**Hand-over after the plant visit**

The customer is a contract logistics operator that supplies assembly lines. It runs its machines itself, repairs them in its own workshops and pays for every part. It wants a tape-guided platform tugger: a driverless 24 V cart that carries cartons on its deck and tows one shelf trailer. With our other customers, that makes 300 a year.

- **Load:** 227 kg on the deck; vehicle, load and trailer together 340 kg. Empty mass at most 110 kg, so that a full deck stays within that. Drawbar pull 137 N, with snatches of 275 N.
- **Route:** at least 40 m/min loaded on the level, forward only. Ramps of 3 percent, 5 mm steps, 10 mm gaps, quarter bends of 800 mm radius. Three hours' running between charges. Dry halls.
- **Size:** the deck takes an 800 x 600 mm tray and lies no higher than 600 mm. At most 820 mm wide, and 1,500 mm long without the drawbar.
- **Already there:** 50 mm magnetic tape on the floor. The trailers' front beam has its top edge 255 mm above the floor and may be drilled.
- **People cross the route.** Loaded, also downhill, it must stop within 0.6 m. If someone stands further ahead it slows, waits, and goes on by itself. An emergency stop holds until it is reset. EN 1175 applies to the electrics.
- **Breakdowns:** one person pushes a dead machine aside without tools. The fitters want to replace a bent frame member, a tyre or a battery with hand tools, and to have the whole drive off within an hour.

The selling price should be near 9,500 euros, which leaves about 6,000 for making it.

We have the usual plant of a handling-equipment maker: machining, sheet work, welding, painting and assembly, with suppliers for castings, forgings, pressings, mouldings, springs and electronics.

# The design

**What the floor asks of the wheels**

I start with the pull. At a rolling resistance of 2 percent, 340 kg need 67 N on the level; a 3 percent ramp adds 100 N, so 167 N. The rated drawbar pull of 137 N, with 61 N to roll a full vehicle, makes 198 N. So I want about 200 N at the tyres, and grip for it whatever lies on the deck.

A drive wheel fixed rigidly among the casters would lose contact, or lift them, at every ramp. I carry the drive on a sprung swing plate. Its axle stands 277 mm ahead of the front casters' contact, so a ramp moves it 277 x 0.03 = 8.3 mm against the cart. I allow 16 mm up and 11 mm down.

**Cart and drive as two things**

A welded frame would save every joint, but one bent rail would send it to the welder and the paint shop. This customer repairs things himself, so the cart is made of steel pipes in clamp joints: 42 x 1.2 mm posts, 28 x 1 mm rails. The 31 pipes weigh about 14 kg. The worst cross pipe under the deck takes some 680 N over 666 mm: 680 x 666 / 8 / 553 mm³ = 102 MPa, against 235 for S235.

There are 44 joints in a cart, 13,200 a year. They earn a family of press tools: two halves of 2.5 mm DC01, drawn together by one or two M6 bolts. Apart from the caster straps, the cost aim rules out press tools for the other sheet parts, so chassis, covers and brackets are laser-cut and braked, and the two plastic covers are vacuum-formed.

The drive is one unit in the front bay, hung from two lengthwise pipes by four saddles. Under the middle of the deck it would be better protected, but there it would take the batteries' place and be hard to reach.

**Grip without borrowing the load**

The swing plate turns about a crosswise pin 422 mm behind the axle. Two coil springs of 147 N act 478 mm from the pin: 2 x 147 x 478 / 422 = 333 N at the wheels. The swung parts add an estimated 114 N, so 447 N in all.

The pin's height matters, because pull at the floor tends to lift the wheels. At 130 mm, each newton of pull costs 130 / 422 = 0.31 N of wheel load. At a friction of 0.6 the wheels grip to 0.6 x 447 / (1 + 0.6 x 0.31) = 226 N. Over a crest the springs relax, the load falls to 411 N and the grip to 208 N. A pin up at the chassis' top, 280 mm high, would be simpler to mount but leave 176 N there, too close to 167. So the chassis gets ears that reach down to a low pin.

**Driving and steering**

Two separately driven wheels would need two motors, drivers and brakes. One motor with one wheel would be cheapest, but puts all 447 N on one tread. I take two 125 mm wheels on one steered axle with a bought limited-slip differential; on a level floor each urethane tyre carries half, and a wheel comes off with one screw.

The 200 W motor gives 0.64 N m at 3,000 rpm. Through a 15:1 gearhead and a 48:30 belt that is 125 rpm, or 49 m/min, and 13 N m after losses: 208 N at the tyres. Peak torque of 26 N m on the 76 mm pulley pulls 680 N in the belt, hence its carbon cords.

In an 800 mm bend at 0.82 m/s the steering must turn at 0.82 / 0.8 = 1.0 rad/s, or 59 degrees/s. A 20 W gearmotor and a 3:1 belt give 80 degrees/s and 10 N m. Stepping round a quarter bend, I find some 50 degrees of lock; the range is 90 each way. Two 6205 bearings carry a hollow steering shaft, and the motor and sensor leads rise through its 16 mm bore. Above it they lie like a clock spring in a tray, 640 mm long, so that a quarter turn either way neither pulls nor kinks them.

The tape sensor sits ahead of the wheels on an aluminium shelf 20 mm above the floor, which turns with them. Aluminium lets the tape's field through.

**A dead machine, and a nose that hangs out**

For pushing by hand, a crosswise cam shaft raises the drive wheels 13 mm. Two rollers push up lips on the swing plate and stop 10 degrees past centre, where the springs hold them. A pedal works the shaft, and an oil damper lets the wheels down slowly.

The unit's front lies well ahead of the front casters, so two small casters follow the floor under it. Fixed, they would lift the front casters at the foot of a ramp, which rises about 13 mm there. They slide on plungers with 16 mm of travel and springs of 4 N, and catch the nose only if the cart pitches.

**Stopping for people**

The scanner's stop zone reaches 0.7 m, which is 0.6 m from the bumper, and is set to span all 738 mm of the vehicle's width. Braking presses the wheels down, so they hold 0.6 x 447 / (1 - 0.6 x 0.31) = 329 N. That asks 329 x 0.0625 / 24 = 0.86 N m of the motor's brake, which I order for 1 N m. With rolling resistance that is 396 N against 114 J: 0.29 m, plus 0.13 m of reaction. Down a ramp, 296 N remain and the stop takes 0.52 m.

Scanner, emergency stops and bumper drop two contactors in series and the brake through a safety relay, which must be reset. The emergency stop on the panel sits only some 370 mm above the floor, so two more hang from the handle beside the rear posts, 810 mm up, in series with it. The warning zones go only to the control board: at 2 m it slows, at 1.2 m it waits.

**Batteries, hitch and wiring**

Two 12 V, 35 Ah sealed blocks lie on their sides above the lower rails and slide out sideways. I reckon 3.5 A for traction and up to 2 A for the rest; 70 percent of 35 Ah gives about 4.5 hours.

The hitch is two 8 mm lugs and a 16 mm pin. The drawbar rises 5 degrees to a hinged bracket that hooks over the trailer's beam and takes two M8 bolts. The battery leads are clamped under their tray, and the rear emergency stops' leads are tied to the pipes; the other cables run inside or under the drive's covers, with grommets at most walls, and plugs or ferrules that pass them. No two plugs on the control board are alike.

**Putting it together, and taking it apart**

The pipe frame comes first, with casters, hitch and rear emergency stops. Steered axle, swing plate, chassis and covers are built up as one unit, which rises into the bay from below. Then come lever and pedal, battery pipes, tray, batteries, side boards, deck and drawbar. To remove the drive, the fitter takes off the deck, raises the cart, unplugs the battery, takes the rear emergency stops' leads out of the control box, frees damper, lever and pedal, undoes eight saddle screws, and lowers the unit, drawing it forward past the battery pipes.

**Against the brief**

- Deck load 227 kg: the pipes hold it if spread over the deck, with 102 MPa in that cross pipe and 340 x 620 x 280 / 900 / 553 = 119 MPa in the top rail under its end; the clamps' friction on the posts and the shocks at steps are to be tested. Total 340 kg: met on drive and grip.
- Empty mass: 86 kg estimated against 110; to be weighed. A full deck leaves only 27 kg for the trailer.
- Pull 137 N: not shown. At rated torque 208 N against 198 leave 10 N, and the 2 percent of rolling resistance is assumed; it must be measured, and the belt's ratio raised if it is higher. Snatch 275 N: met; it bends the hitch pin to about 3 MPa, and the lower rear cross pipe to about 110 MPa even if only its ends hold.
- Speed: met, 49 m/min, capped at 42 to stop in time. Ramps: met, 208 N against 167.
- Gaps: met, as even the 50 mm nose wheels sink only 0.5 mm into one of 10 mm. Steps: to be tested at full speed; missed from standstill. Each pair of large casters carries about (3,071 - 447) / 2 = 1,300 N. Lifting it 5 mm takes 6.5 J of the 77 J in a full vehicle at 42 m/min, but from standstill against a step it would need 500 N, so the cart won't start there. I must ask the customer whether a 170 mm wedge may be laid at each step, to make it a 3 percent ramp.
- Bends: lock and steering speed met by calculation; the steering torque when the two wheels grip unequally is to be tested, and falls short if one wheel does all the pulling (see the axle below). Three hours: to be tested.
- Deck: met, 932 x 704 mm for the 800 x 600 tray, 544 mm high against 600. Width 738 mm against 820 and length 1,322 mm against 1,500: met.
- Trailer beam: met, the bracket's lip rests at 231 + 24 = 255 mm. Reading the tape: to be tested.
- Stop within 0.6 m: 0.52 m straight down a ramp by calculation, even from 49 m/min, to be tested; a dusty floor lengthens it. At a friction of 0.5 it would be 0.62 m, so the controller caps the speed at 42 m/min: 83 J / 231 N + 0.11 m = 0.47 m. In a bend the nose swings out of the straight stop zone; the zone's shape and the stopping distance there have to be worked out.
- Slowing, waiting and latching: to be tested. EN 1175: neither battery pole touches the frame; the full assessment is still to do.
- Pushing aside without tools: met, with the drive wheels 13 mm up and 67 N to roll it on the level. But the pedal wants 180 N square to its arm, at first rearward; a foot pressing straight down would need about twice that. On a ramp, 100 N of slope beat 67 N of rolling resistance and the raised wheels can't brake, so the two rear casters have foot brakes, with their pedals toward the rear; on the front ones the pedals could swivel out of reach.
- Repairs with hand tools: met by clamp bolts, one screw per drive wheel and wing nuts over the batteries, though a drive tyre is replaced together with its hub. Drive off within an hour: to be tested.
- Dry halls: met; the covers aren't sealed for anything wetter.
- Cost: not costed; that must be done against the 6,000 euros before release. Laser-cut sheet, one traction motor and bought gearboxes serve it.

There are two more weak spots, and both stay open. The bumper is slim, covers 342 mm of the width and can't absorb a full-speed stop; that is the scanner's job. Whoever steps in beside the nose still meets the bare frame: protection there is missed. The bumper must span all 738 mm, and side guards must close the gap from the bumper back to the frame. Two things have to be worked out: the bumper's depth, within the 1,500 - 1,322 = 178 mm of length left, and what carries its ends, which would stand 197 mm out from the housing on each side. The axle has no roll pivot and relies on the limited-slip differential on uneven floors. If one tyre takes all the drive, 208 N at 103 mm twist the steering with 21 N m, against a peak of 20: the axle needs a roll pivot, or the steering a stronger motor.

The wider bumper and the side guards aren't in the model below. It can't be released before they are in, the axle is settled, the tests and sums left open above, the EN 1175 assessment and the costing are done, and the customer has agreed to the wedges.

design.py (build123d, millimetres) builds the pieces and their assembly, and ends with product, the parts list, where each made piece names the folder of its shop programs. Its other words: bodies: what moves as one, the first standing still; joins: how the copies of a body hold; joints: a tree, each at 0 in the pose drawn; stops: copies that meet at the end of a range; loops: pins that close a linkage; couples: gears, screws, belts and cables; followers: pushed along until they touch; rolls: how it runs on the floor; springs: their two ends; cables: drawn only; order: each copy with the way it comes from, and how far; show: about six seconds of the product at work; along: threaded on before the wire is fixed; pushed: stays until it is moved on; carries: the load of its use; yearly: how many are made in a year; spec: the ratings, loads, sizes and flows of such a product; drives: what moves each axis; tools: tool points with their payload; unit: two parts of one bought reducer or screw. Part 1 of 6:

FILE: design.py
"""Tape-guided platform tugger: a pipe-and-joint cart with a bolt-on 24 V drive unit. It runs toward -x."""

import math
from functools import cache

from build123d import *


# ---------------------------------------------------------------- pipe frame
POST_D, POST_WALL = 42, 1.2
PIPE_D, PIPE_WALL = 28, 1.0
FRAME_L, OUTER_Y, INNER_Y = 900, 333, 230
LOW_Z, HITCH_Z, MID_Z, TOP_Z, HANDLE_Z = 212, 284, 405, 518, 882
REAR_POST_FOOT, POST_OVER = 146, 21
LINK_Y = (190, 362)
CARRIER_Y = 112  # the two pipes from which the drive unit hangs
BEARER_X = (330, 620)  # cross pipes under the deck
TRAY_PIPE_X, TRAY_PIPE_END, CROSS_DROP = (372, 495), 364, 50
TRAY_PIPE_Z = LOW_Z - CROSS_DROP
PIPE_R, POST_R = PIPE_D / 2, POST_D / 2

# Clamp joints: two pressed halves and a stock M6 bolt between the pipes, tightened to 8 N m. One half has a punched hole, the other a tapped boss.
JOINT_T, JOINT_SLIT, JOINT_FLAT = 2.5, 1, 2
BOSS_D, BOSS_H, BOSS_TIP = 9, 2.5, 7  # 5 mm of thread; in a corner, which is pressed along its diagonal, the boss is a cone
COLLAR, WIDE_COLLAR, CROSS_COLLAR, CROSS_NECK = 40, 52, 36, 8
CROSS_SPACER_D, CROSS_SPACER_BORE, CROSS_DRAW = 12, 7, 0.3  # the bolt draws each waist of a crossing so far onto a spacer: 1.5 kN on the hooks, the rest on the spacer
PIPE_GAP = 12  # from the bolt to the end of the pipe
# A sleeve: radius of its neck, radius of its pipe, place of the bolt, length.
SLEEVE = (PIPE_R, PIPE_R, 28, 72)
LONG_SLEEVE = (PIPE_R, PIPE_R, 36, 80)
POST_SLEEVE = (POST_R, POST_R, 28, 88)
FLARED_SLEEVE = (PIPE_R, POST_R, 22, 72)
FLARE = 12
PIPE_END = SLEEVE[2] + PIPE_GAP
RAIL_START = LONG_SLEEVE[2] + PIPE_GAP
FLARED_END = FLARED_SLEEVE[2] + FLARE + PIPE_GAP
CAP_H, CAP_WALL, CAP_PLUG, CAP_TIGHT = 5, 2, 12, 0.9

PIPES = {  # diameter, wall, length
    "Corner post": (POST_D, POST_WALL, TOP_Z + POST_OVER - LOW_Z - PIPE_END),
    "Inner post": (POST_D, POST_WALL, TOP_Z - FLARED_END - LOW_Z - PIPE_END),
    "Rear post": (POST_D, POST_WALL, HANDLE_Z + POST_OVER - REAR_POST_FOOT),
    "Post link": (POST_D, POST_WALL, LINK_Y[1] - LINK_Y[0]),
    "Long pipe": (PIPE_D, PIPE_WALL, FRAME_L - 2 * PIPE_END),
    "Lower rail": (PIPE_D, PIPE_WALL, FRAME_L - PIPE_END - RAIL_START),
    "Cross pipe": (PIPE_D, PIPE_WALL, 2 * (OUTER_Y - PIPE_END)),
    "Bay pipe": (PIPE_D, PIPE_WALL, 2 * (INNER_Y - PIPE_END)),
    "Strut": (PIPE_D, PIPE_WALL, TOP_Z - LOW_Z - 2 * PIPE_END),
    "Tray pipe": (PIPE_D, PIPE_WALL, 2 * TRAY_PIPE_END),
}

# Deck, side boards and their clips
DECK_T, DECK_OVER, DECK_HALF, DECK_NOTCH = 12, 16, 352, 33
DECK_Z = TOP_Z + PIPE_R
DECK_POCKET_DEPTH, DECK_POCKET_Y, POCKET_R = 4.5, 198, 6  # room for the joints
DECK_POCKETS = [(-30, 80), *((x - 28, x + 28) for x in BEARER_X), (FRAME_L - 80, FRAME_L + 30)]
DECK_CLIP_X, DECK_PILOT, DECK_PILOT_DEPTH = (90, FRAME_L - 90), 2.1, 10.6
BOARD_X, BOARD_Z, BOARD_T, BOARD_CLIP_X = (101, FRAME_L - 101), (394, 531), 6, (162, FRAME_L - 162)
BOARD_POCKET = (50, 40, 3)  # wide, high, deep
CLIP_T, CLIP_W, CLIP_HOLE_AT, CLIP_FOOT, CLIP_WRAP = 2, 20, 24, 32, 130
DECK_CLIP = (180, 10)  # wrap and tail: it comes up again outside the top rail
SADDLE_T, SADDLE_W, SADDLE_HOLE_AT, SADDLE_FOOT = 2, 30, 27, 35
REAR_STOP_AT, REAR_STOP_BOX, REAR_STOP_SCREW = (238, 810), (68, 50), 20  # emergency stops under the handle: to each side and up; their boxes: wide and deep
REAR_PLATE_T, REAR_PLATE_W = 6, 40
PINCH = 0.4  # clips and saddles stand this far off their seats, so that their screws squeeze the pipe

# Casters and their straps
CASTER_X, CASTER_Y = (154, 750), (OUTER_Y + INNER_Y) / 2
CASTER_D, CASTER_W, CASTER_TRAIL, CASTER_HOLES = 150, 38, 35, (96, 45)
STRAP_T, STRAP_W, STRAP_WRAP, SEAT_T, SEAT_L = 3, 38, 50, 4, 130
SPACER_D, SPACER_WALL, SPACER_L = 12, 1.5, PIPE_D - 0.6  # the bolts draw the strap down onto two spacers: 400 N on each rail
CASTER_TOP, CASTER_PLATE_T = LOW_Z - PIPE_R - SEAT_T, 4

# Hitch and drawbar
PLATE_T = 8
HITCH_HALF, HITCH_SADDLE_Y, HITCH_PIN_X, HITCH_PIN_D = 68, 48, 975, 16
HITCH_FACE = FRAME_L + PIPE_R
LUG_R, LUG_GAP, EYE_HOLE = 24, 11, 17  # the eye pitches 4 degrees each way, twice what a 3 percent ramp asks
COTTER_D, COTTER_HOLE, COTTER_AT = 3, 3.5, LUG_GAP + 2 * PLATE_T + 4  # DIN 11024, under the lower lug
DRAWBAR_Z, DRAWBAR_RISE = 172, 5  # its height at the hitch, and the degrees by which it rises to the trailer
DRAWBAR_L, DRAWBAR_W, DRAWBAR_H, DRAWBAR_WALL = 595, 40, 20, 1.5
EYE_BEND, EYE_NECK, EYE_TONGUE, END_PLATE_T = 45, 30, 30, 2
FORK_T, FORK_W, FORK_R, FORK_REACH = 5, 60, 15, 50
HINGE_BOLT = (12, 70), (10, 16), (18, 9, 6)  # ISO 7379: shoulder, thread, head
TRAILER_T, TRAILER_W, TRAILER_H, TRAILER_LIP, EAR_REACH = 4, 130, 56, 26, 32  # the bracket hooks over the trailer's front beam
TRAILER_BOLT = (52, 12)  # beside and below the hinge

# Batteries and tray
BATTERY, TERMINAL = (132, 197, 162), (45, 75, 22)  # the largest BCI U1; its posts: off centre, to each side, high
TRAY_X, TRAY_Z = 462, LOW_Z + PIPE_R + 4  # the batteries lie on their sides above the lower rails, with 27 mm for fingers over them
TRAY_T, TRAY_W, TRAY_H, TRAY_HALF, TRAY_TONGUE, TIE_Y = 2, 170, 25, 213, 32, 203
LEG_Y, LEG_FOOT, TRAY_CLIP_Y, TRAY_WINDOW = 170, 26, 185, 110
BAR_W, BAR_T, TIE_L = 25, 3, 160
FUSE_AT, FUSE, FUSE_SCREW, FUSE_FOOT = (98, -127), (20, 46, 22), 29, 4
LEAD_CLAMP_X, LEAD_CLAMP_Y, LEAD_CLAMP_DROP, LEAD_CLAMP_BORE = 68, -118, 11, 13  # under the tray's floor, for both battery leads
TRAY_TOP = TRAY_Z + TRAY_T
BATTERY_TOP = TRAY_TOP + BATTERY[0]
CARTON = (297, 256, 143)

# ---------------------------------------------------------------- drive unit: covers
SKIN_T, HEAD_HALF, HOUSING_R = 1.2, 172, 3
HEAD_IN = HEAD_HALF - SKIN_T
NOSE_X, STEP_X, HEAD_REAR = -293, -177, 22
CHIN_Z, NOSE_Z, PANEL_Z, SILL_Z, ARCH_X = 113, 238, 329, 183, (-202, -123)
CHEEK_T, CHEEK_FOOT, CHEEK_PEAK = 3, 300, (-3, 372)
CHEEK_SCREWS = [(-148, 318), (8, 318)]
HOUSING_SCREWS = [(-243, 224), (8, 255)]
PANEL_X, PANEL_HALF, PANEL_T = (-169, 16), 166, 1.5
WINDOW_X, WINDOW_HALF = (-156, 4), 146
PANEL_SCREWS = [(x, y) for x in (-158, 6) for y in (-157, 157)]
BUTTON_D, LAMP_D, TOGGLE_D = 22, 16, 6  # IEC 60947-5-1 panel holes
START_AT, STOP_AT, READY_AT, RESET_AT = (-132, -10), (-132, 24), (-78, 14), (-78, -20)
EMERGENCY_AT, KEY_AT, FAULT_AT = (-134, -72), (-136, -126), (-38, 128)
ROCKERS_AT, ROCKER = [(-34, 92), (-34, 54)], (38, 17)
TOGGLES_AT = [(-13, -8), (-13, -45)]
DISPLAY_AT, DISPLAY = (-122, 84), (34, 74)
GAUGE_AT, GAUGE = (-72, -90), (56, 88)
SCANNER_AT, SCANNER_W, SCANNER_H = (-228, 72), 68, 64
SCANNER_SCREW_X, SCANNER_SCREW_Z, SCANNER_LEAD_Z = -200, (262, 284), 290
BRACKET_T, BRACKET_Z, BRACKET_EAR, BRACKET_SCREW = 2, (252, 298), 32, (16, 264)
VENT_AT, VENT_D, VENT_PITCH, VENT_COUNT = (104, 309), 4, 8, (4, 2)  # in the step, over the scanner
BEACON_AT, BEACON_FOOT, BEACON_GASKET, BEACON_SCREW = (-62, 284), (54, 74, 6), 2, 22
BEACON_LEAD = (-50, 292)
BEACON_D, BEACON_L, BEACON_OUT = 62, 30, 38
LENS_D, LENS_TIP, LENS_L = 57, 47, 35
BUMPER_Z, BUMPER_HALF, BUMPER_RAIL_HALF, BUMPER_SCREW_Y, BUMPER_LEAD_Y = 129, 171, 160, (-115, 0, 115), 90
BUMPER_RAIL_T, BUMPER_LEAD_D = 2, 7
NOSE_CLAMP_AT, CHASSIS_CLAMPS_AT = (-200, 135), [(-95, 135), (10, 88)]  # hold the bumper's wires clear of the steered axle and the swing plate
BUMPER_RAIL = [(0, -13), (10, -13), (10, -4.5), (8.5, -4.5), (8.5, -11), (BUMPER_RAIL_T, -11), (BUMPER_RAIL_T, 11), (8.5, 11), (8.5, 4.5), (10, 4.5), (10, 13), (0, 13)]
BUMPER_RUBBER = [(5.5, -9, 0), (8.5, -9, 0), (8.5, -4, 0), (10, -4, 0), (10, -12, 1), (30, -12, 9), (30, 12, 9), (10, 12, 1), (10, 4, 0), (8.5, 4, 0), (8.5, 9, 0), (5.5, 9, 0)]
BUMPER_CHAMBER = [(13, -9, 0), (27, -9, 4), (27, -2, 1), (19, -2, 1), (19, 2, 1), (27, 2, 1), (27, 9, 4), (13, 9, 0)]  # its rib meets the switch after 2 mm
NOSE_CASTER_AT, NOSE_CASTER_D, NOSE_CASTER_H, NOSE_CASTER_TRAIL, NOSE_STEM_L = (-271, 140), 50, 68, 18, 15
# The nose casters run on the floor, on lightly sprung plungers; at the top of their travel they catch the nose if the cart pitches.
NOSE_RISE = 16  # the foot of a 3 percent ramp rises 13.5 mm under them
NOSE_POST_D, NOSE_NECK_D, NOSE_VENT_D = 22, 20, 3
PLUNGER_D, PLUNGER_TOP = 16, 185  # guided far enough up not to bind when its caster meets a 5 mm step
PLUNGER_PIN, PLUNGER_PIN_Z = (5, 22), 117  # ISO 2338; it runs in the plunger's slot
NOSE_SPRING_D, NOSE_SPRING_WIRE, NOSE_SPRING_COILS, NOSE_SPRING_FREE, NOSE_SPRING_L, NOSE_POCKET = 9, 0.7, 14, 52, 40, 10  # 4 N each
BEAM_T, BEAM_Z, BEAM_REAR, BEAM_HALF = 2, (117, 150), -255, 165

# ---------------------------------------------------------------- drive unit: chassis and control box
CHASSIS_T, CHASSIS_X, CHASSIS_Z, CHASSIS_FOOT = 2, (-169, 356), 280, 203
COVER_GAP = 0.8  # a side, under housing and control box: room for their powder coats and the scatter of bending and welding
CHASSIS_HALF = HEAD_IN - COVER_GAP
CHASSIS_LIP = 25  # turned down before the springs' seats
CHASSIS_ARM = (-256, 213, 234)  # tip, lower and upper edge
CHASSIS_EAR = (256, 312, 112)  # round the pivot: root, front and foot
END_FOOT, END_ARCH = 142, (124, 222)  # the end plate's foot, and half the width and the top of its arch
HOLD_X, HOLD_HALF, HOLD_T = (92, 338), 169, 6
BOX_X, BOX_TOP, BOX_FOOT = (24, CHASSIS_X[1]), MID_Z - PIPE_R - HOLD_T, 257
BOX_SCREWS = [(x, 266) for x in (70, 190, 310)]  # far enough from the welded ends for the skirt to spring over its nuts
HATCH_X, HATCH_HALF, LID_OVER, LID_SCREW_Y = (122, 300), 158, 7, 142
GROMMET, BOX_GROMMET, LEAD_GROMMET = (20, 15), (25, 20), (10, 7)  # hole and bore
LEAD_HOLE = 13  # clears the small grommet's flange
CHASSIS_GROMMETS = [(62, -70), (62, 70)]
BOX_GROMMETS = [(-110, 300), (110, 300)]
REAR_STOP_GROMMET = (150, 367)  # in the box's back
BREAKER_AT, CHARGE_AT, SOUNDER_AT = (66, 308), (66, 352), (325, 335)  # in the far wall, in the open bay behind the front posts
INLET_AT, INLET, INLET_L, INLET_SCREW, INLET_GROMMET = (-185, 312), (36, 18), 48, (34, 9.5), (-100, 312)  # its mouth faces the near side
CONTROL_AT, CONTROL, PCB_T, CONTROL_STANDOFF = (205, -108), (160, 100), 1.6, 12
CONTROL_HOLES = [(x, y) for x in (-75, 0, 75) for y in (-45, 45)]
TRIMMERS = [(42 + 10 * k, 22) for k in range(3)]
PLUGS = {  # place on the control board, series, and poles ("" is left empty); no two are alike, and a contact takes one wire
    "supply": ((-62, -39), "VH", ["VIN", "GND"]),
    "safety": ((20, -39), "MCV", ["+24V", "BRAKE", "+24V", "MAIN", "SAFE", "GND"]),
    "key": ((-41, -39), "XH", ["FUSED", "+24V"]),
    "beacon": ((-25, -39), "XH", ["+24V", "BEACON", ""]),
    "tape sensor": ((-62, 39), "XH", ["+5V", "GND", "RXD", "TXD"]),
    "traction": ((20, 39), "XH", ["GND", "SPEED", "REVERSE", "ENABLE", "ALARM"]),
    "steering": ((48, 39), "XH", ["GND", "STEER", "LEFT", "ENABLE", "ALARM", ""]),
    "scanner": ((-15, 39), "XH", ["+24V", "GND", "SLOW", "PAUSE", "", "", ""]),
    "left panel": ((-60, -10), "XH", ["+24V", "GND", "START", "GND", "TOGGLE1", "GND", "TOGGLE2", "GND"]),
    "right panel": ((-60, 5), "XH", ["+24V", "READY", "+24V", "FAULT", "STOP", "GND", "ROCKER1", "GND", "ROCKER2", "GND"]),
    "sounder": ((43, -39), "PH", ["+24V", "SOUNDER"]),
    "inhibit": ((57, -39), "PH", ["INHIBIT", "GND", ""]),
    "left limit": ((-47, 39), "PH", ["+24V", "GND", "LIMIT1", ""]),
    "right limit": ((-33, 39), "PH", ["+24V", "GND", "LIMIT2", "", ""]),
    "display": ((-60, 20), "PH", ["GND", "+5V", "SDA", "SCL", "", ""]),
}
POLE_PITCH = {"XH": 2.5, "PH": 2, "VH": 3.96, "MCV": 3.5}  # three JST series and a pluggable screw terminal
TERMINAL_HEADER_H = 10
MODULES = {  # place, size, distance of the two screws
    "Traction driver": ((192, 0), (110, 70, 36), 122),
    "Steering driver": ((178, 72), (80, 50, 30), 92),
    "Contactor": ((266, 62), (44, 40, 48), 56),
    "Second contactor": ((266, 106), (44, 40, 48), 56),
    "Precharge resistor": ((202, 114), (30, 16, 16), 42),
    "Safety relay": ((248, 143), (80, 24, 66), 92),
    "Edge relay": ((158, 143), (50, 24, 56), 62),
}
MODULE_FOOT_T = 3

# Suspension and lift
STEER_X = -88
PIVOT_X, PIVOT_Z, PIN_D, END_PLAY = 334, 130, 16, 0.5  # low and far back: a newton of pull takes 0.31 N off the wheels
ARM_T, ARM_W, ARM_LAP, ARM_Z = 4, 40, (192, 232), 224
SWING_T, SWING_HALF, SWING_Z, SWING_X = 3, 103, 195, (-170, 238)
SWING_TOP = SWING_Z + SWING_T
SWING_EDGE_Z, SWING_SHOULDER_Z = 224, 248
SWING_DROP, SWING_RISE = 1.5, 2.2  # degrees: 11 mm into a dip, 16 mm up
PIVOT_TUBE_D, PIVOT_TUBE_BORE, BUSH_D, BUSH_L, BUSH_FLANGE = 22, 17, 18, 12, (24, 1)
PIVOT_TUBE_HALF = CHASSIS_HALF - CHASSIS_T - BUSH_FLANGE[1] - END_PLAY
SPRING_X, SPRING_Y = -144, 76
SPRING_D, SPRING_WIRE, SPRING_COILS, SPRING_FREE = 36, 2.8, 10, 166  # 147 N each: 447 N on the wheels at rest, 411 N over the crest of a 3 percent ramp
SPRING_L = CHASSIS_Z - CHASSIS_T - SWING_TOP
GUIDE_D, GUIDE_NECK, GUIDE_WASHER = 24, 12, (22, 2)
CAM_X, CAM_Z, CAM_Y, CAM_R, CAM_W = 125, 245, 129, 20, 12
CAM_THROW, CAM_BORE_AT, CAM_STUD_HOLE, CAM_SCREW_FACE = 18, 7, 6, 16  # the rollers lift the wheels 13 mm, with 520 N on each
ROLLER, ROLLER_STUD, ROLLER_FLANGE = (16, 11), (6, 16), (12, 0.6)  # KR 16
CAM_BOSS_D, CAM_BOSS_SPIGOT = 28, 24
LEVER_TRAVEL, LEVER_PAST_CENTRE, LEVER_LEAN = 84, 10, 18
LIP_Z, LIP_X, LIP_Y = 264.2, (90, 165), 121.5
SHAFT_NOTCH = (28, 224, 108)  # in the swing plate's towers: wide, foot, and its end in the lips
CAM_SHAFT_HALF, CAM_FLAT, CROSS_BOLT_Y = 211, 1.5, 200
HUB_Y = CHASSIS_HALF + BUSH_FLANGE[1] + END_PLAY  # where the hubs of lever and pedal begin
LEVER_L, LEVER_R, LEVER_Y, LEVER_HUB_D, PEDAL_D, PEDAL_L = 110, 13, -276, 25, 22, 40  # its handle passes 26 mm from the mid rail
ROCKER_Y, ROCKER_T, ROCKER_W, ROCKER_BOSS_R = 276, 6, 20, 14  # the heel-and-toe pedal, over the far caster and inside the frame's outline
TREAD_ARM, TREAD_END, TREAD_L = 72, 2, 60  # 180 N on the rear tread lifts, 40 N on the front one lets down; each ends so many degrees above level
TUBE_D, TUBE_BORE, TUBE_SPIGOT = 22, 15, 18  # of its hub and treads
FINGER_ANGLE, FINGER_L, FINGER_W, FINGER_T, FINGER_STOP_R = 108, 34, 16, 4, 27
# The damper lets the wheels down at 1.6 rad/s of the lever at most; its gas then takes the lever on to its first stop, and keeps it there.
CRANK_R, CRANK_ANGLE, CRANK_Y, CRANK_T, CRANK_W = 25, -28, 177, 6, 18
DAMPER_AT, ANCHOR_D, ANCHOR_SPIGOT = (260, 228), 20, 12
DAMPER_TUBE, DAMPER_ROD, DAMPER_EYE = (15, 10, 98), (6, 14, 82), (12, 9.6)  # diameter, from and to as seen from its own eye; across and wide
SHOULDER, SHOULDER_THREAD, SHOULDER_HEAD = (6, 10), (5, 9.5), (10, 4.5, 3)  # ISO 7379
CLIP_GROOVE = (12, 1.4)  # DIN 6799 12

# Steering
BLOCK_Z, BLOCK_D, BLOCK_FLANGE, BLOCK_PILOT, BLOCK_PCD = 145, 66, (96, 8), 60, 82
STEER_BEARING, AXLE_BEARING = (25, 52, 15, 33.6), (25, 47, 12, 32)  # 6205 and 6005: bore, outside, width, inner ring
SEAT_TIGHT = 0.01  # K7 for the outer rings
STEER_SHAFT_BORE, STEER_FLANGE, STEER_PILOT, STEER_PCD, STEER_SHAFT_TOP = 16, (60, 8), 30, 46, 234
KEY, KEY_Z = (6, 6, 18), 211  # DIN 6885 A, a size under the usual one, as both shafts are hollow
KEYWAY = {3: (1.8, 1.4), 5: (3, 2.3), 6: (3.5, 2.8)}  # DIN 6885, by the key's width: depth in the shaft and in the hub
KEY_SUNK = KEYWAY[KEY[0]][0]
BELT_PITCH, BELT_W, BELT_T, PULLEY_W = 5, 15, 1.7, 21  # HTD 5M
STEER_TEETH, STEER_CENTRES, STEER_PULLEY_Z = (60, 20), 156.8, 203  # belt 520-5M
STEER_MOTOR_X = STEER_X + STEER_CENTRES
STEER_MOTOR = (60, 125, 32, 10, 48, 5)  # diameter, length, pilot, shaft, bolt circle, screws
MOUNT_Z, MOUNT_HALF, MOUNT_L, MOUNT_FOOT, MOUNT_SCREW = 234, 40, 64, 66, (20, 55)
DOG_R, DOG_D, DOG_H, BUFFER_ANGLE, BUFFER = 68, 12, 38, 116, (20, 20)  # the dog meets a rubber-faced post at 102 degrees
LIMIT_GAP, LIMIT_L, STEER_RANGE = 2, 35, 90
LIMIT_ANGLE = 98  # the dog's edge trips a switch just past the range, and still covers it at the buffer

# The motor's and the tape sensor's lead, laced one above the other, lie like a clock spring in a tray over the steering pulley
# 640 mm are free between a clip that turns with the shaft and one on the tray: on its buffers the steering winds 605 round the collar, or has room for 670 in the rim.
LOOP_TURNS = (60, -43, 64, -54, 104)  # where its half turns begin and end, behind the steering axis; the last is left half way
LOOP_TRAY_X, LOOP_RIM, LOOP_COLLAR, LOOP_WALL = 24, (84, 27), (33, 14), 2  # inside radius and height
LOOP_RIM_ARC = 320  # the leads leave through its gap
LOOP_CLIP, LOOP_CLIP_REACH, LOOP_CLIP_RISE, LOOP_CLIP_FOOT = (13, 12), 13, 8, 1.6  # DIN 3016: bore and width; its middle beside the screw and over the seat
LOOP_EXIT = (70, (LOOP_TURNS[-1] - LOOP_TURNS[-2]) / 2)
LOOP_POSTS, LOOP_POST_L, LOOP_EAR = [(-69, 0), *((LOOP_EXIT[0], s * (LOOP_EXIT[1] + LOOP_CLIP_REACH)) for s in (-1, 1))], 30, 6
LOOP_ARM_T, LOOP_ARM_W, LOOP_ARM_RISER, LOOP_ARM_H, TAB_SLOT = 2, 14, 30, 25, 2

# Steered axle
WHEEL_D, WHEEL_W, WHEEL_Y, HUB_D, HUB_W, HUB_DISH, TYRE_LIP = 125, 32, 103, 114, 28, (90, 40, 10), 96
TYRE_PEGS, PEG_D, PEG_PCD = 12, 5, 104  # the urethane runs through the rim
AXLE_Z, HALF_SHAFT_D = WHEEL_D / 2, 15
HOLDER_T, HOLDER_HALF, HOLDER_TOP, HOLDER_FRONT, HOLDER_HOLE, CHEEK_END = 4, 46, 134, -58, 58, 56
HOLDER_IN = HOLDER_HALF - HOLDER_T
CARTRIDGE_FLANGE, CARTRIDGE_L, CARTRIDGE_PCD, AXLE_FLOAT = (84, 6), 15, 71, 0.3
DRIVE_MOTOR_AT, DRIVE_MOTOR = (112, 85), (80, 154, 44, 14, 66, 6)
DRIVE_TEETH, DRIVE_PULLEY_Y = (48, 30), 61  # belt 5MGT-425-15 with carbon cords, for 680 N at peak torque and in braking
DRIVE_CENTRES = math.dist(DRIVE_MOTOR_AT, (0, AXLE_Z))
DRIVE_SLOPE = math.degrees(math.atan2(DRIVE_MOTOR_AT[1] - AXLE_Z, DRIVE_MOTOR_AT[0]))
BELT_COVER_R, BELT_POST_L, SHAFT_WINDOW_D, BELT_COVER_SCREWS = 47, 37, 25, [(70, -12), (70, 12)]
GUARD_T, GUARD_Z, GUARD_R, GUARD_FAN = 3, 20, 182, 57  # its front is an arc about the steering axis, so many degrees to each side
GUARD_BACK, GUARD_WINDOW, GUARD_SCREWS = -74, (56, 76), [(-47, -14), (-47, 14)]
SENSOR_X, SENSOR, SENSOR_STANDOFF = -122, (28, 180), 8
SENSOR_HOLES, SENSOR_PLUGS = [(7, -82), (7, 0), (7, 82)], [(5, 20), (5, 60)]
COVER_R, COVER_WALL, COVER_DRAFT, COVER_EDGE = 169, 2, 3, 5
COVER_TRIM = 0.5  # the trimmed rims of sensor cover and belt cover stand this far clear
COVER_POST_L, COVER_LEAD = 22, (14, 13)  # the hole for the lead: across and high
SENSOR_CLAMP_X, SENSOR_CLAMP = -94, (5, 7)  # takes the lead's pull off its plug: bore and height
COMMAND_AT, COMMAND, COMMAND_SCREW = (-94, 95), (24, 40, 16), 12  # under the cover's far end

PITCH = {3: 0.5, 4: 0.7, 5: 0.8, 6: 1, 8: 1.25, 10: 1.5}
CLEAR = {3: 3.4, 4: 4.5, 5: 5.5, 6: 6.6, 8: 9}
CLINCH = {4: (5.4, 7.9, 2), 5: (6.4, 8.7, 2), 6: (8.7, 11, 4)}  # hole, body, height
RIVET_NUT, RIVET_HEAD = {4: (6, 7, 8), 5: (7, 8, 9)}, 0.5  # hole, head and length as set; the covers are screwed onto their heads
STANDOFF_D = 4.2
ON_FLOOR = (Align.CENTER, Align.CENTER, Align.MIN)
HANGING = (Align.CENTER, Align.CENTER, Align.MAX)
SIDES = (-1, 1)
X, Y, Z = Vector(1, 0, 0), Vector(0, 1, 0), Vector(0, 0, 1)


# ================================================================ sketches and features that many pieces share
def polar(r, angle):
    return r * math.cos(math.radians(angle)), r * math.sin(math.radians(angle))


def ring_of(d, count=4, start=45):
    return [polar(d / 2, start + 360 * k / count) for k in range(count)]


def outline(corners, plane=Plane.XY):
    """A face through corners (u, v), or (u, v, radius) where they are rounded."""
    with BuildSketch(plane) as sketch:
        Polygon(*[c[:2] for c in corners], align=None)
        for u, v, *radius in corners:
            if radius and radius[0]:
                fillet(sketch.vertices().sort_by_distance((u, v, 0))[0], radius[0])
    return sketch.sketch


def bent(path, t, plane, radii=None):
    """The section of a sheet bent along the centre line path; the inside radii are t unless given."""
    points = [Vector(p) for p in path]
    ways = [(b - a).normalized() for a, b in zip(points, points[1:])]
    left, right = [], []
    for k, p in enumerate(points):
        before, after = ways[max(k - 1, 0)], ways[min(k, len(ways) - 1)]
        across = Z.cross(before + after) / (1 + before.dot(after)) * (t / 2)
        turn = before.cross(after).Z
        r = radii[k - 1] if radii and abs(turn) > 1e-9 else t
        inner, outer = (r, r + t) if abs(turn) > 1e-9 else (0, 0)
        left.append(((p + across).X, (p + across).Y, inner if turn > 0 else outer))
        right.append(((p - across).X, (p - across).Y, outer if turn > 0 else inner))
    return outline(left + right[::-1], plane)


def stepped(z, *steps, edge=0.5):
    """Corners (r, z) of a round outside or bore that starts at z, from steps (diameter, up to z), with both ends chamfered; edge < 0 for a bore."""
    corners = []
    for d, to in steps:
        corners += [(d / 2, z), (d / 2, to)]
        z = to
    (r0, z0), (r1, z1) = corners[0], corners[-1]
    return [(r0 - edge, z0), (r0, z0 + abs(edge)), *corners[1:-1], (r1, z1 - abs(edge)), (r1 - edge, z1)] if edge else corners


def section(outside, bore=None):
    """The half section that is revolved about Z."""
    return outline(outside + (bore or [(0, outside[0][1]), (0, outside[-1][1])])[::-1], Plane.XZ)


@cache
def tapped_hole(d, depth):
    """A blind thread from z = 0 downward, with the tap drill's end below it."""
    core, deep = (d - PITCH[d]) / 2, depth + 3 * PITCH[d]
    with BuildPart() as hole:
        revolve(outline([(0, 0), (d / 2, 0), (d / 2, -depth), (core, -depth), (core, -deep), (0, -deep - 0.6 * core)], Plane.XZ), Axis.Z)
    return hole.part


def holes(plane, *groups):
    """A sketch of round holes: groups of (diameter, centres)."""
    with BuildSketch(plane) as sketch:
        for d, centres in groups:
            with Locations(*centres):
                Circle(d / 2)
    return sketch.sketch


def facing(at, way, x=None):
    """The place whose z axis points that way."""
    return Plane(at, x_dir=x or (X if abs(Vector(way).X) < 0.5 else Y), z_dir=way).location


# ================================================================ pipe frame
@cache
def make_pipe(name):
    d, wall, length = PIPES[name]
    with BuildPart() as pipe:
        with BuildSketch():
            Circle(d / 2)
            Circle(d / 2 - wall, mode=Mode.SUBTRACT)
        extrude(amount=length)
    return pipe.part


def sleeve_form(sleeve, grow, past):
    """One arm of a joint along X, grown by the sheet's thickness or not: a neck with flats for the bolt, and the pipe's seat."""
    neck, seat, bolt, length = sleeve
    ramp, flat = bolt + 8 - grow * math.tan(math.radians(15)), neck - JOINT_FLAT + grow
    flare = [(ramp + 1, neck + grow), (ramp + 1 + FLARE, seat + grow)] if seat > neck else []
    with BuildPart() as arm:
        revolve(outline([(0, 0), (0, neck + grow), *flare, (length + past, seat + grow), (length + past, 0)]), Axis.X)
        run, rise = polar(24, 30)
        for s in SIDES:
            extrude(outline([(-1, s * flat), (ramp, s * flat), (ramp + run, s * (flat + rise)), (-1, s * (flat + rise))], Plane.XZ), 30, both=True, mode=Mode.SUBTRACT)
    return arm.part


def grip_of(sleeve):
    """From a sleeve's axis to the outside of its flat."""
    return sleeve[0] - JOINT_FLAT + JOINT_T


@cache
def boss_form(coned=False):
    """What the press raises round a tapped hole; z = 0 is the outside of the flat."""
    foot, tip = (BOSS_TIP / 2 + BOSS_H, BOSS_TIP / 2) if coned else (BOSS_D / 2, BOSS_D / 2)
    with BuildPart() as boss:
        revolve(section([(foot, 0), (tip, BOSS_H)]), Axis.Z)
    return boss.part


def tee_form(r, sleeve, grow, past=0):
    """The inside (grow = 0) or outside of a tee: its collar lies about Y."""
    with BuildPart() as form:
        Cylinder(r + grow, COLLAR + 2 * past, rotation=(90, 0, 0))
        add(sleeve_form(sleeve, grow, past))
    return form.part


@cache
def make_tee_half(r, sleeve, tapped=False):
    with BuildPart() as half:
        add(tee_form(r, sleeve, JOINT_T))
        add(tee_form(r, sleeve, 0, past=1), mode=Mode.SUBTRACT)
        split(bisect_by=Plane.XY.offset(JOINT_SLIT))
        if tapped:
            with Locations((sleeve[2], 0, grip_of(sleeve))):
                add(boss_form())
        extrude(holes(Plane.XY, (6 if tapped else CLEAR[6], [(sleeve[2], 0)])), 30, mode=Mode.SUBTRACT)
    return half.part


def corner_form(along, upright, outer, grow, past=0):
    """The inside or outside of a corner: collar about Y, one sleeve along X and one along Z. The outer half's collar opens along the diagonal."""
    width = (WIDE_COLLAR if upright[1] == POST_R else COLLAR) + 2 * past
    with BuildPart() as form:
        with BuildSketch(Plane.XZ):
            Circle(POST_R + grow)
            if outer:
                with Locations(Rot(0, 0, 45)):
                    Rectangle(30, POST_D + 2 * grow, align=(Align.MIN, Align.CENTER))
        extrude(amount=width / 2, both=True)
        add(sleeve_form(along, grow, past))
        add(sleeve_form(upright, grow, past), rotation=(0, -90, 0))
    return form.part


def corner_flats(along, upright, outer):
    """Where the two bolts leave that half, looking outward."""
    side = -1 if outer else 1
    return facing((along[2], 0, side * grip_of(along)), side * Z), facing((side * grip_of(upright), 0, upright[2]), side * X)


@cache
def make_corner_half(along, upright, outer):
    """The inner half is the tapped one."""
    slit, hole = (-JOINT_SLIT, CLEAR[6]) if outer else (JOINT_SLIT, 6)
    with BuildPart() as half:
        add(corner_form(along, upright, outer, JOINT_T))
        add(corner_form(along, upright, outer, 0, past=1), mode=Mode.SUBTRACT)
        extrude(outline([(slit, slit), (100, slit), (100, 100), (slit, 100)], Plane.XZ), 40, both=True, mode=Mode.SUBTRACT if outer else Mode.INTERSECT)
        with Locations(*corner_flats(along, upright, outer)):
            if not outer:
                add(boss_form(coned=True))
            Cylinder(hole / 2, 4 * JOINT_T, mode=Mode.SUBTRACT)
    return half.part


def cross_form(grow, past=0):
    """The inside or outside of a crossing: one hook about X, one about Y below it, and a neck that faces the diagonal."""
    side = (CROSS_NECK + grow) * math.sqrt(2)
    with BuildPart() as form:
        Cylinder(PIPE_R + grow, CROSS_COLLAR + 2 * past, rotation=(0, 90, 0))
        with Locations((0, 0, -CROSS_DROP)):
            Cylinder(PIPE_R + grow, CROSS_COLLAR + 2 * past, rotation=(90, 0, 0))
        extrude(outline([(-side, 0), (0, -side), (side, 0), (0, side)]), -CROSS_DROP)
    return form.part


CROSS_DIAGONAL = Plane((0, 0, -CROSS_DROP / 2), x_dir=(1, -1, 0), z_dir=(-1, -1, 0))
CROSS_FLAT = CROSS_DIAGONAL.offset(CROSS_NECK + JOINT_T).location


@cache
def make_cross_half(tapped=False):
    """Trimmed, as seen along the diagonal, to two bands and a waist."""
    side, hook, band, waist = CROSS_NECK * math.sqrt(2), 7, PIPE_R - 1, 9
    quarter = [(waist, CROSS_DROP / 2 - band, 2), (30, CROSS_DROP / 2 - band, 0), (30, CROSS_DROP / 2 + band, 0)]
    trim = [(u, -v, r) for u, v, r in quarter[::-1]] + quarter
    with BuildPart() as half:
        add(cross_form(JOINT_T))
        add(cross_form(0, past=1), mode=Mode.SUBTRACT)
        extrude(outline(trim + [(-u, v, r) for u, v, r in trim[::-1]], CROSS_DIAGONAL), 40, both=True, mode=Mode.INTERSECT)
        extrude(outline([(-40, 40 - side), (40 - side, -40), (40, 40)], Plane.XY.offset(-hook)), 2 * hook - CROSS_DROP, mode=Mode.SUBTRACT)
        with Locations((0, 0, -band), Location((0, 0, band - CROSS_DROP), (180, 0, -90))):
            Box(60, 30, 30, align=(Align.CENTER, Align.MIN, Align.MIN), mode=Mode.SUBTRACT)
        if tapped:
            with Locations(CROSS_FLAT):
                add(boss_form())
        extrude(holes(CROSS_DIAGONAL, (6 if tapped else CLEAR[6], [(0, 0)])), 20, mode=Mode.SUBTRACT)
    return half.part


@cache
def make_cross_spacer():
    end = CROSS_NECK - CROSS_DRAW
    with BuildPart() as spacer:
        revolve(section(stepped(-end, (CROSS_SPACER_D, end), edge=0.3), stepped(-end, (CROSS_SPACER_BORE, end), edge=0)), Axis.Z)
    return spacer.part


@cache
def make_cap(d, wall):
    """Soft, so that its plug can be twice as tight as the pipe's bore scatters; it has 0.8 degree of draft."""
    plug = (d + CAP_TIGHT) / 2 - wall
    with BuildPart() as cap:
        revolve(outline([(0, CAP_H), (d / 2 + 0.5, CAP_H, 2.5), (d / 2 + 0.6, 0), (plug, 0), (plug - 0.14, 2 - CAP_PLUG), (plug - 0.8, -CAP_PLUG), (plug - CAP_WALL + 0.2, -CAP_PLUG), (plug - CAP_WALL, CAP_H - CAP_WALL - 0.5, 1), (0, CAP_H - CAP_WALL - 0.5)], Plane.XZ), Axis.Z)
    return cap.part


@cache
def make_clip(wrap=CLIP_WRAP, tail=2 * CLIP_T):
    """A one-footed pipe clip: the pipe lies along Y, the board on z = PIPE_R."""
    mid, foot = PIPE_R + CLIP_T / 2, PIPE_R - PINCH - CLIP_T / 2
    with BuildPart() as clip:
        extrude(bent([(CLIP_FOOT, foot), (mid, foot), (mid, 0)], CLIP_T, Plane.XZ), CLIP_W / 2, both=True)
        with BuildSketch(Plane.XY):
            with Locations((mid, 0)):
                Rectangle(CLIP_T, CLIP_W)
        revolve(axis=Axis.Y, revolution_arc=wrap)
        with Locations(Rot(0, wrap, 0) * Pos(mid, 0, 0)):
            Box(CLIP_T, CLIP_W, tail, align=HANGING)
        extrude(holes(Plane.XY, (CLEAR[4], [(CLIP_HOLE_AT, 0)])), PIPE_D, mode=Mode.SUBTRACT)
    return clip.part


@cache
def make_saddle():
    """A two-footed hold plate: the pipe lies along Y, the seat on z = PIPE_R."""
    mid, foot = PIPE_R + SADDLE_T / 2, PIPE_R - PINCH - SADDLE_T / 2
    with BuildPart() as saddle:
        for s in SIDES:
            extrude(bent([(s * SADDLE_FOOT, foot), (s * mid, foot), (s * mid, 0)], SADDLE_T, Plane.XZ), SADDLE_W / 2, both=True)
        with BuildSketch(Plane.XY):
            with Locations((mid, 0)):
                Rectangle(SADDLE_T, SADDLE_W)
        revolve(axis=Axis.Y, revolution_arc=180)
        extrude(holes(Plane.XY, (CLEAR[6], [(s * SADDLE_HOLE_AT, 0) for s in SIDES])), PIPE_D, mode=Mode.SUBTRACT)
    return saddle.part


@cache
def make_caster_strap():
    """Lies over the two lower rails, whose axes run along X at z = 0."""
    span, drop = OUTER_Y - INNER_Y, POST_R * math.cos(math.radians(STRAP_WRAP))
    with BuildPart() as strap:
        with BuildSketch(Plane.YZ):
            SlotCenterToCenter(span, PIPE_D + 2 * STRAP_T)
            SlotCenterToCenter(span, PIPE_D, mode=Mode.SUBTRACT)
            reach = span / 2 + POST_R * math.sin(math.radians(STRAP_WRAP))
            Polygon((-span / 2, 0), (span / 2, 0), (reach, drop), (reach, POST_R), (-reach, POST_R), (-reach, drop), align=None, mode=Mode.INTERSECT)
        extrude(amount=STRAP_W / 2, both=True)
        extrude(holes(Plane.XY, (CLEAR[8], [(0, s * CASTER_HOLES[1] / 2) for s in SIDES])), PIPE_D, mode=Mode.SUBTRACT)
    return strap.part


@cache
def make_caster_seat():
    """Lies under the rails, with its two spacers welded on over the holes."""
    with BuildPart() as seat:
        with BuildSketch():
            RectangleRounded(STRAP_W, SEAT_L, 3)
            with Locations(*[(0, s * CASTER_HOLES[1] / 2) for s in SIDES]):
                Circle(CLEAR[8] / 2, mode=Mode.SUBTRACT)
        extrude(amount=SEAT_T)
    return seat.part


@cache
def make_strap_spacer():
    with BuildPart() as spacer:
        with BuildSketch():
            Circle(SPACER_D / 2)
            Circle(SPACER_D / 2 - SPACER_WALL, mode=Mode.SUBTRACT)
        extrude(amount=SPACER_L)
    return spacer.part


def deck_corners():
    """The deck's outline, notched for the four posts."""
    near = [(-DECK_OVER, DECK_NOTCH - OUTER_Y, 3), (DECK_NOTCH, DECK_NOTCH - OUTER_Y, 8), (DECK_NOTCH, -DECK_HALF, 3)]
    near += [(FRAME_L - x, y, r) for x, y, r in near[::-1]]
    return near + [(x, -y, r) for x, y, r in near[::-1]]


def deck_pockets():
    return [(x0, x1, *sorted((s * DECK_POCKET_Y, s * (DECK_HALF + 12)))) for x0, x1 in DECK_POCKETS for s in SIDES]


DECK_SCREWS = [(x, s * (OUTER_Y - CLIP_HOLE_AT)) for x in DECK_CLIP_X for s in SIDES]
BOARD_SCREWS = [(x, z) for x in BOARD_CLIP_X for z in (MID_Z + CLIP_HOLE_AT, TOP_Z - CLIP_HOLE_AT)]


@cache
def make_deck():
    with BuildPart() as deck:
        extrude(outline(deck_corners()), DECK_T)
        for x0, x1, y0, y1 in deck_pockets():
            extrude(outline([(x0, y0, POCKET_R), (x1, y0, POCKET_R), (x1, y1, POCKET_R), (x0, y1, POCKET_R)]), DECK_POCKET_DEPTH, mode=Mode.SUBTRACT)
        extrude(holes(Plane.XY, (DECK_PILOT, DECK_SCREWS)), DECK_PILOT_DEPTH, mode=Mode.SUBTRACT)
    return deck.part


def board_corners():
    return [(BOARD_X[0], BOARD_Z[0], 2), (BOARD_X[1], BOARD_Z[0], 2), (BOARD_X[1], BOARD_Z[1], 2), (BOARD_X[0], BOARD_Z[1], 2)]


def board_pockets():
    """Both hands of the bearers' places, so that one board serves both sides."""
    wide, high, _ = BOARD_POCKET
    front, rear = BEARER_X
    return [(x0 - wide / 2, x1 + wide / 2, BOARD_Z[1] - high, BOARD_Z[1] + 12) for x0, x1 in ((FRAME_L - rear, front), (FRAME_L - front, rear))]


@cache
def make_side_board():
    """Drawn flat, x along the cart and y upward; z = 0 is its back."""
    with BuildPart() as board:
        extrude(outline(board_corners()), BOARD_T)
        for x0, x1, y0, y1 in board_pockets():
            extrude(outline([(x0, y0, POCKET_R), (x1, y0, POCKET_R), (x1, y1, POCKET_R), (x0, y1, POCKET_R)]), BOARD_POCKET[2], mode=Mode.SUBTRACT)
        extrude(holes(Plane.XY, (CLEAR[4], BOARD_SCREWS)), BOARD_T, mode=Mode.SUBTRACT)
    return board.part


# ================================================================ hitch, drawbar, battery tray
HITCH_SCREWS = [(s * HITCH_SADDLE_Y, z + k * SADDLE_HOLE_AT) for z in (LOW_Z, HITCH_Z) for s in SIDES for k in SIDES]
REAR_STOP_SCREWS = [(0, HANDLE_Z + k * SADDLE_HOLE_AT) for k in SIDES]
REAR_STOP_HOLES = [(0, k * REAR_STOP_SCREW) for k in SIDES]
LUG_Z = (DRAWBAR_Z - PLATE_T / 2 - PLATE_T, DRAWBAR_Z - PLATE_T / 2 + LUG_GAP)
TRAY_SCREWS = [(x + CLIP_HOLE_AT - TRAY_X, s * TRAY_CLIP_Y) for x in TRAY_PIPE_X for s in SIDES]
FUSE_SCREWS = [(FUSE_AT[0], FUSE_AT[1] + s * FUSE_SCREW) for s in SIDES]


@cache
def make_hitch_plate():
    """Drawn flat, x across the cart and y upward; its middle reaches down to the lugs."""
    foot, low, high = LUG_Z[0] - PLATE_T, LOW_Z - SADDLE_FOOT - 4, HITCH_Z + SADDLE_FOOT + 4
    side = [(LUG_R + PLATE_T, foot, 8), (HITCH_HALF, low, 8), (HITCH_HALF, high, 8)]
    window = [(LUG_R + 4, LOW_Z - 6, 10), (LUG_R + 4, high - 18, 10)]
    with BuildPart() as plate:
        for half, mode in ((side, Mode.ADD), (window, Mode.SUBTRACT)):
            extrude(outline(half + [(-y, z, r) for y, z, r in half[::-1]]), PLATE_T, mode=mode)
        extrude(holes(Plane.XY, (6, HITCH_SCREWS)), PLATE_T, mode=Mode.SUBTRACT)
    return plate.part


@cache
def make_hitch_lug():
    with BuildPart() as lug:
        with BuildSketch():
            Circle(LUG_R)
            Rectangle(HITCH_PIN_X - HITCH_FACE - PLATE_T, 2 * LUG_R, align=(Align.MAX, Align.CENTER))
            Circle(HITCH_PIN_D / 2 + 0.25, mode=Mode.SUBTRACT)
        extrude(amount=PLATE_T)
    return lug.part


@cache
def make_rear_stop_plate():
    """Hangs an emergency stop from the handle; drawn flat, x across the cart and y upward."""
    foot, top = REAR_STOP_AT[1] - REAR_STOP_BOX[0] / 2, HANDLE_Z + SADDLE_FOOT
    with BuildPart() as plate:
        with BuildSketch(), Locations((0, (foot + top) / 2)):
            RectangleRounded(REAR_PLATE_W, top - foot, 4)
        extrude(amount=REAR_PLATE_T)
        extrude(holes(Plane.XY, (6, REAR_STOP_SCREWS), (CLEAR[4], [(x, REAR_STOP_AT[1] + y) for x, y in REAR_STOP_HOLES])), REAR_PLATE_T, mode=Mode.SUBTRACT)
    return plate.part


@cache
def make_hitch_pin():
    """z = 0 is the underside of its head; a spring cotter in its cross hole keeps it in."""
    with BuildPart() as pin:
        revolve(section([(4, -COTTER_AT - 18), (HITCH_PIN_D / 2, -COTTER_AT - 8), (HITCH_PIN_D / 2, 0), (14, 0), (14, 17), (13, 18)]), Axis.Z)
        extrude(holes(Plane.YZ, (COTTER_HOLE, [(0, -COTTER_AT)])), HITCH_PIN_D, both=True, mode=Mode.SUBTRACT)
    return pin.part


# Places along the drawbar, with x toward the trailer: the eye's shoulder, the fork's back, and the hinge, which stands upright again
EYE_SHOULDER = Pos(EYE_BEND, 0, 0) * Rot(0, -DRAWBAR_RISE, 0) * Pos(EYE_NECK, 0, 0)
FORK_BACK = EYE_SHOULDER * Pos(END_PLATE_T + DRAWBAR_L, 0, 0)
TRAILER_HINGE = Pos(HITCH_PIN_X, 0, DRAWBAR_Z) * FORK_BACK * Pos(FORK_REACH, 0, 0) * Rot(0, DRAWBAR_RISE, 0)
TRAILER_BOLTS = [(s * TRAILER_BOLT[0], -TRAILER_BOLT[1]) for s in SIDES]


@cache
def make_drawbar_eye():
    """Lies level between the lugs, and is bent up to the drawbar's slope; its tongue goes through the end plate."""
    shoulder = EYE_SHOULDER.position
    with BuildPart() as eye:
        extrude(bent([(0, 0), (EYE_BEND, 0), (shoulder.X, shoulder.Z)], PLATE_T, Plane.XZ), DRAWBAR_W / 2, both=True)
        Cylinder(DRAWBAR_W / 2, PLATE_T)
        with Locations(EYE_SHOULDER):
            Box(EYE_TONGUE, EYE_TONGUE, PLATE_T, align=(Align.MIN, Align.CENTER, Align.CENTER))
        Cylinder(EYE_HOLE / 2, PLATE_T, mode=Mode.SUBTRACT)
    return eye.part


@cache
def make_drawbar_tube():
    with BuildPart() as tube:
        with BuildSketch():
            RectangleRounded(DRAWBAR_W, DRAWBAR_H, 2 * DRAWBAR_WALL)
            RectangleRounded(DRAWBAR_W - 2 * DRAWBAR_WALL, DRAWBAR_H - 2 * DRAWBAR_WALL, DRAWBAR_WALL, mode=Mode.SUBTRACT)
        extrude(amount=DRAWBAR_L)
    return tube.part


@cache
def make_end_plate():
    """Closes the drawbar's tube round the eye's tongue."""
    with BuildPart() as plate:
        with BuildSketch():
            RectangleRounded(DRAWBAR_W, DRAWBAR_H, 2 * DRAWBAR_WALL)
            Rectangle(EYE_TONGUE + 0.3, PLATE_T + 0.3, mode=Mode.SUBTRACT)
        extrude(amount=END_PLATE_T)
    return plate.part


def hinge_outline(reach):
    """The side view of a fork's arm or an ear: round about the hinge bolt at the origin, and straight for that reach along X."""
    with BuildSketch(Plane.XZ) as side:
        Circle(FORK_R)
        with Locations((reach / 2, 0)):
            Rectangle(abs(reach), 2 * FORK_R)
        Circle(HINGE_BOLT[0][0] / 2 + 0.15, mode=Mode.SUBTRACT)
    return side.sketch


@cache
def make_drawbar_fork():
    """Its back closes the tube's rear end; the hinge lies along Y through the origin."""
    side, back = (FORK_W - FORK_T) / 2, FORK_T / 2 - FORK_REACH
    with BuildPart() as fork:
        extrude(bent([(2 * FORK_R, -side), (back, -side), (back, side), (2 * FORK_R, side)], FORK_T, Plane.XY), 2 * FORK_R, both=True)
        extrude(hinge_outline(-2 * FORK_REACH), FORK_W, both=True, mode=Mode.INTERSECT)
    return fork.part


@cache
def make_bracket_ear():
    with BuildPart() as ear:
        extrude(hinge_outline(EAR_REACH), TRAILER_T / 2, both=True)
    return ear.part


@cache
def make_trailer_bracket():
    """An angle whose face lies on x = 0, with the hinge's height at z = 0."""
    face, top = TRAILER_T / 2, (TRAILER_H - TRAILER_T) / 2
    with BuildPart() as bracket:
        extrude(bent([(face, -TRAILER_H / 2), (face, top), (TRAILER_LIP, top)], TRAILER_T, Plane.XZ), TRAILER_W / 2, both=True)
        fillet(bracket.edges().filter_by(Axis.X).group_by(Axis.Z)[0] + bracket.edges().filter_by(Axis.Z).group_by(Axis.X)[-1], 5)
        extrude(holes(Plane.YZ, (CLEAR[8], TRAILER_BOLTS)), TRAILER_T, mode=Mode.SUBTRACT)
    return bracket.part

@cache
def make_battery_tray():
    """Open at both ends, on four legs that stand on the tray pipes; z = 0 is the underside of its floor."""
    half, sole = TRAY_T / 2, TRAY_PIPE_Z + PIPE_R - TRAY_Z
    side, leg, toe, end = TRAY_W / 2 - half, LEG_Y - half, LEG_Y + LEG_FOOT, LEG_Y - 3 * TRAY_T
    hip, ankle, flat = -4 * TRAY_T, sole + 4 * TRAY_T, TRAY_W / 2 - 3 * TRAY_T
    front, rear = (x - TRAY_X - 10 for x in TRAY_PIPE_X)
    shelf = FUSE_SCREW + 8
    with BuildPart() as legs:
        extrude(bent([(-toe, sole + half), (-leg, sole + half), (-leg, half), (leg, half), (leg, sole + half), (toe, sole + half)], TRAY_T, Plane.YZ), TRAY_W, both=True)
        with BuildSketch(Plane.XZ):
            Polygon((front, sole), (front + 46, sole), (front + 46, ankle), (46 - flat, hip), (46 - flat, TRAY_T), (-flat, TRAY_T), (-flat, hip), (front, ankle), align=None)
            Polygon((rear, sole), (rear + 46, sole), (rear + 46, TRAY_T), (rear, TRAY_T), align=None)
        extrude(amount=toe, both=True, mode=Mode.INTERSECT)
    with BuildPart() as tray:
        extrude(bent([(-side, TRAY_H), (-side, half), (side, half), (side, TRAY_H)], TRAY_T, Plane.XZ), end, both=True)
        with Locations((flat, FUSE_AT[1], 0)):
            Box(TRAY_H, 2 * shelf + 4 * TRAY_T, TRAY_H, align=(Align.MIN, Align.CENTER, Align.MIN), mode=Mode.SUBTRACT)
            Box(FUSE_AT[0] + FUSE[0] / 2 + 2 - flat, 2 * shelf, TRAY_T, align=(Align.MIN, Align.CENTER, Align.MIN))
        add(legs.part)
        with BuildSketch():
            RectangleRounded(TRAY_TONGUE, 2 * TRAY_HALF, 4)
        extrude(amount=TRAY_T)
        with BuildSketch(), Locations(*[(0, s * BATTERY[1] / 2.5) for s in SIDES]):
            RectangleRounded(TRAY_WINDOW, TRAY_WINDOW, 20)
        extrude(amount=TRAY_T, mode=Mode.SUBTRACT)
        extrude(holes(Plane.XY, (CLINCH[4][0], FUSE_SCREWS), (CLINCH[6][0], [(0, s * TIE_Y) for s in SIDES])), TRAY_T, mode=Mode.SUBTRACT)
        extrude(holes(Plane.XY.offset(sole), (CLINCH[4][0], TRAY_SCREWS)), TRAY_T, mode=Mode.SUBTRACT)
    return tray.part


@cache
def make_battery_bar():
    with BuildPart() as bar:
        with BuildSketch():
            RectangleRounded(BAR_W, 2 * TRAY_HALF, 4)
            with Locations(*[(0, s * TIE_Y) for s in SIDES]):
                Circle(CLEAR[6] / 2, mode=Mode.SUBTRACT)
        extrude(amount=BAR_T)
    return bar.part


# ================================================================ covers of the head
BRACKET_SCREWS = [(SCANNER_AT[1] + s * BRACKET_SCREW[0], BRACKET_SCREW[1]) for s in SIDES]
BEACON_SCREWS = [(BEACON_AT[0], BEACON_AT[1] + s * BEACON_SCREW) for s in SIDES]
NOSE_POSTS = [(NOSE_CASTER_AT[0], s * NOSE_CASTER_AT[1]) for s in SIDES]
BUMPER_SCREWS = [(y, BUMPER_Z) for y in BUMPER_SCREW_Y]


@cache
def make_housing_side():
    """Drawn flat, x along the vehicle and y upward; its corners follow the top's bends."""
    with BuildPart() as side:
        extrude(outline([
            (NOSE_X, CHIN_Z), (ARCH_X[0], CHIN_Z, 6), (ARCH_X[1], SILL_Z, 6), (HEAD_REAR, SILL_Z, 3), (HEAD_REAR, PANEL_Z),
            (STEP_X, PANEL_Z, HOUSING_R + SKIN_T), (STEP_X, NOSE_Z, HOUSING_R), (NOSE_X, NOSE_Z, HOUSING_R + SKIN_T)]), SKIN_T)
        extrude(holes(Plane.XY, (CLEAR[4], HOUSING_SCREWS), (CLINCH[4][0], CHEEK_SCREWS)), SKIN_T, mode=Mode.SUBTRACT)
    return side.part
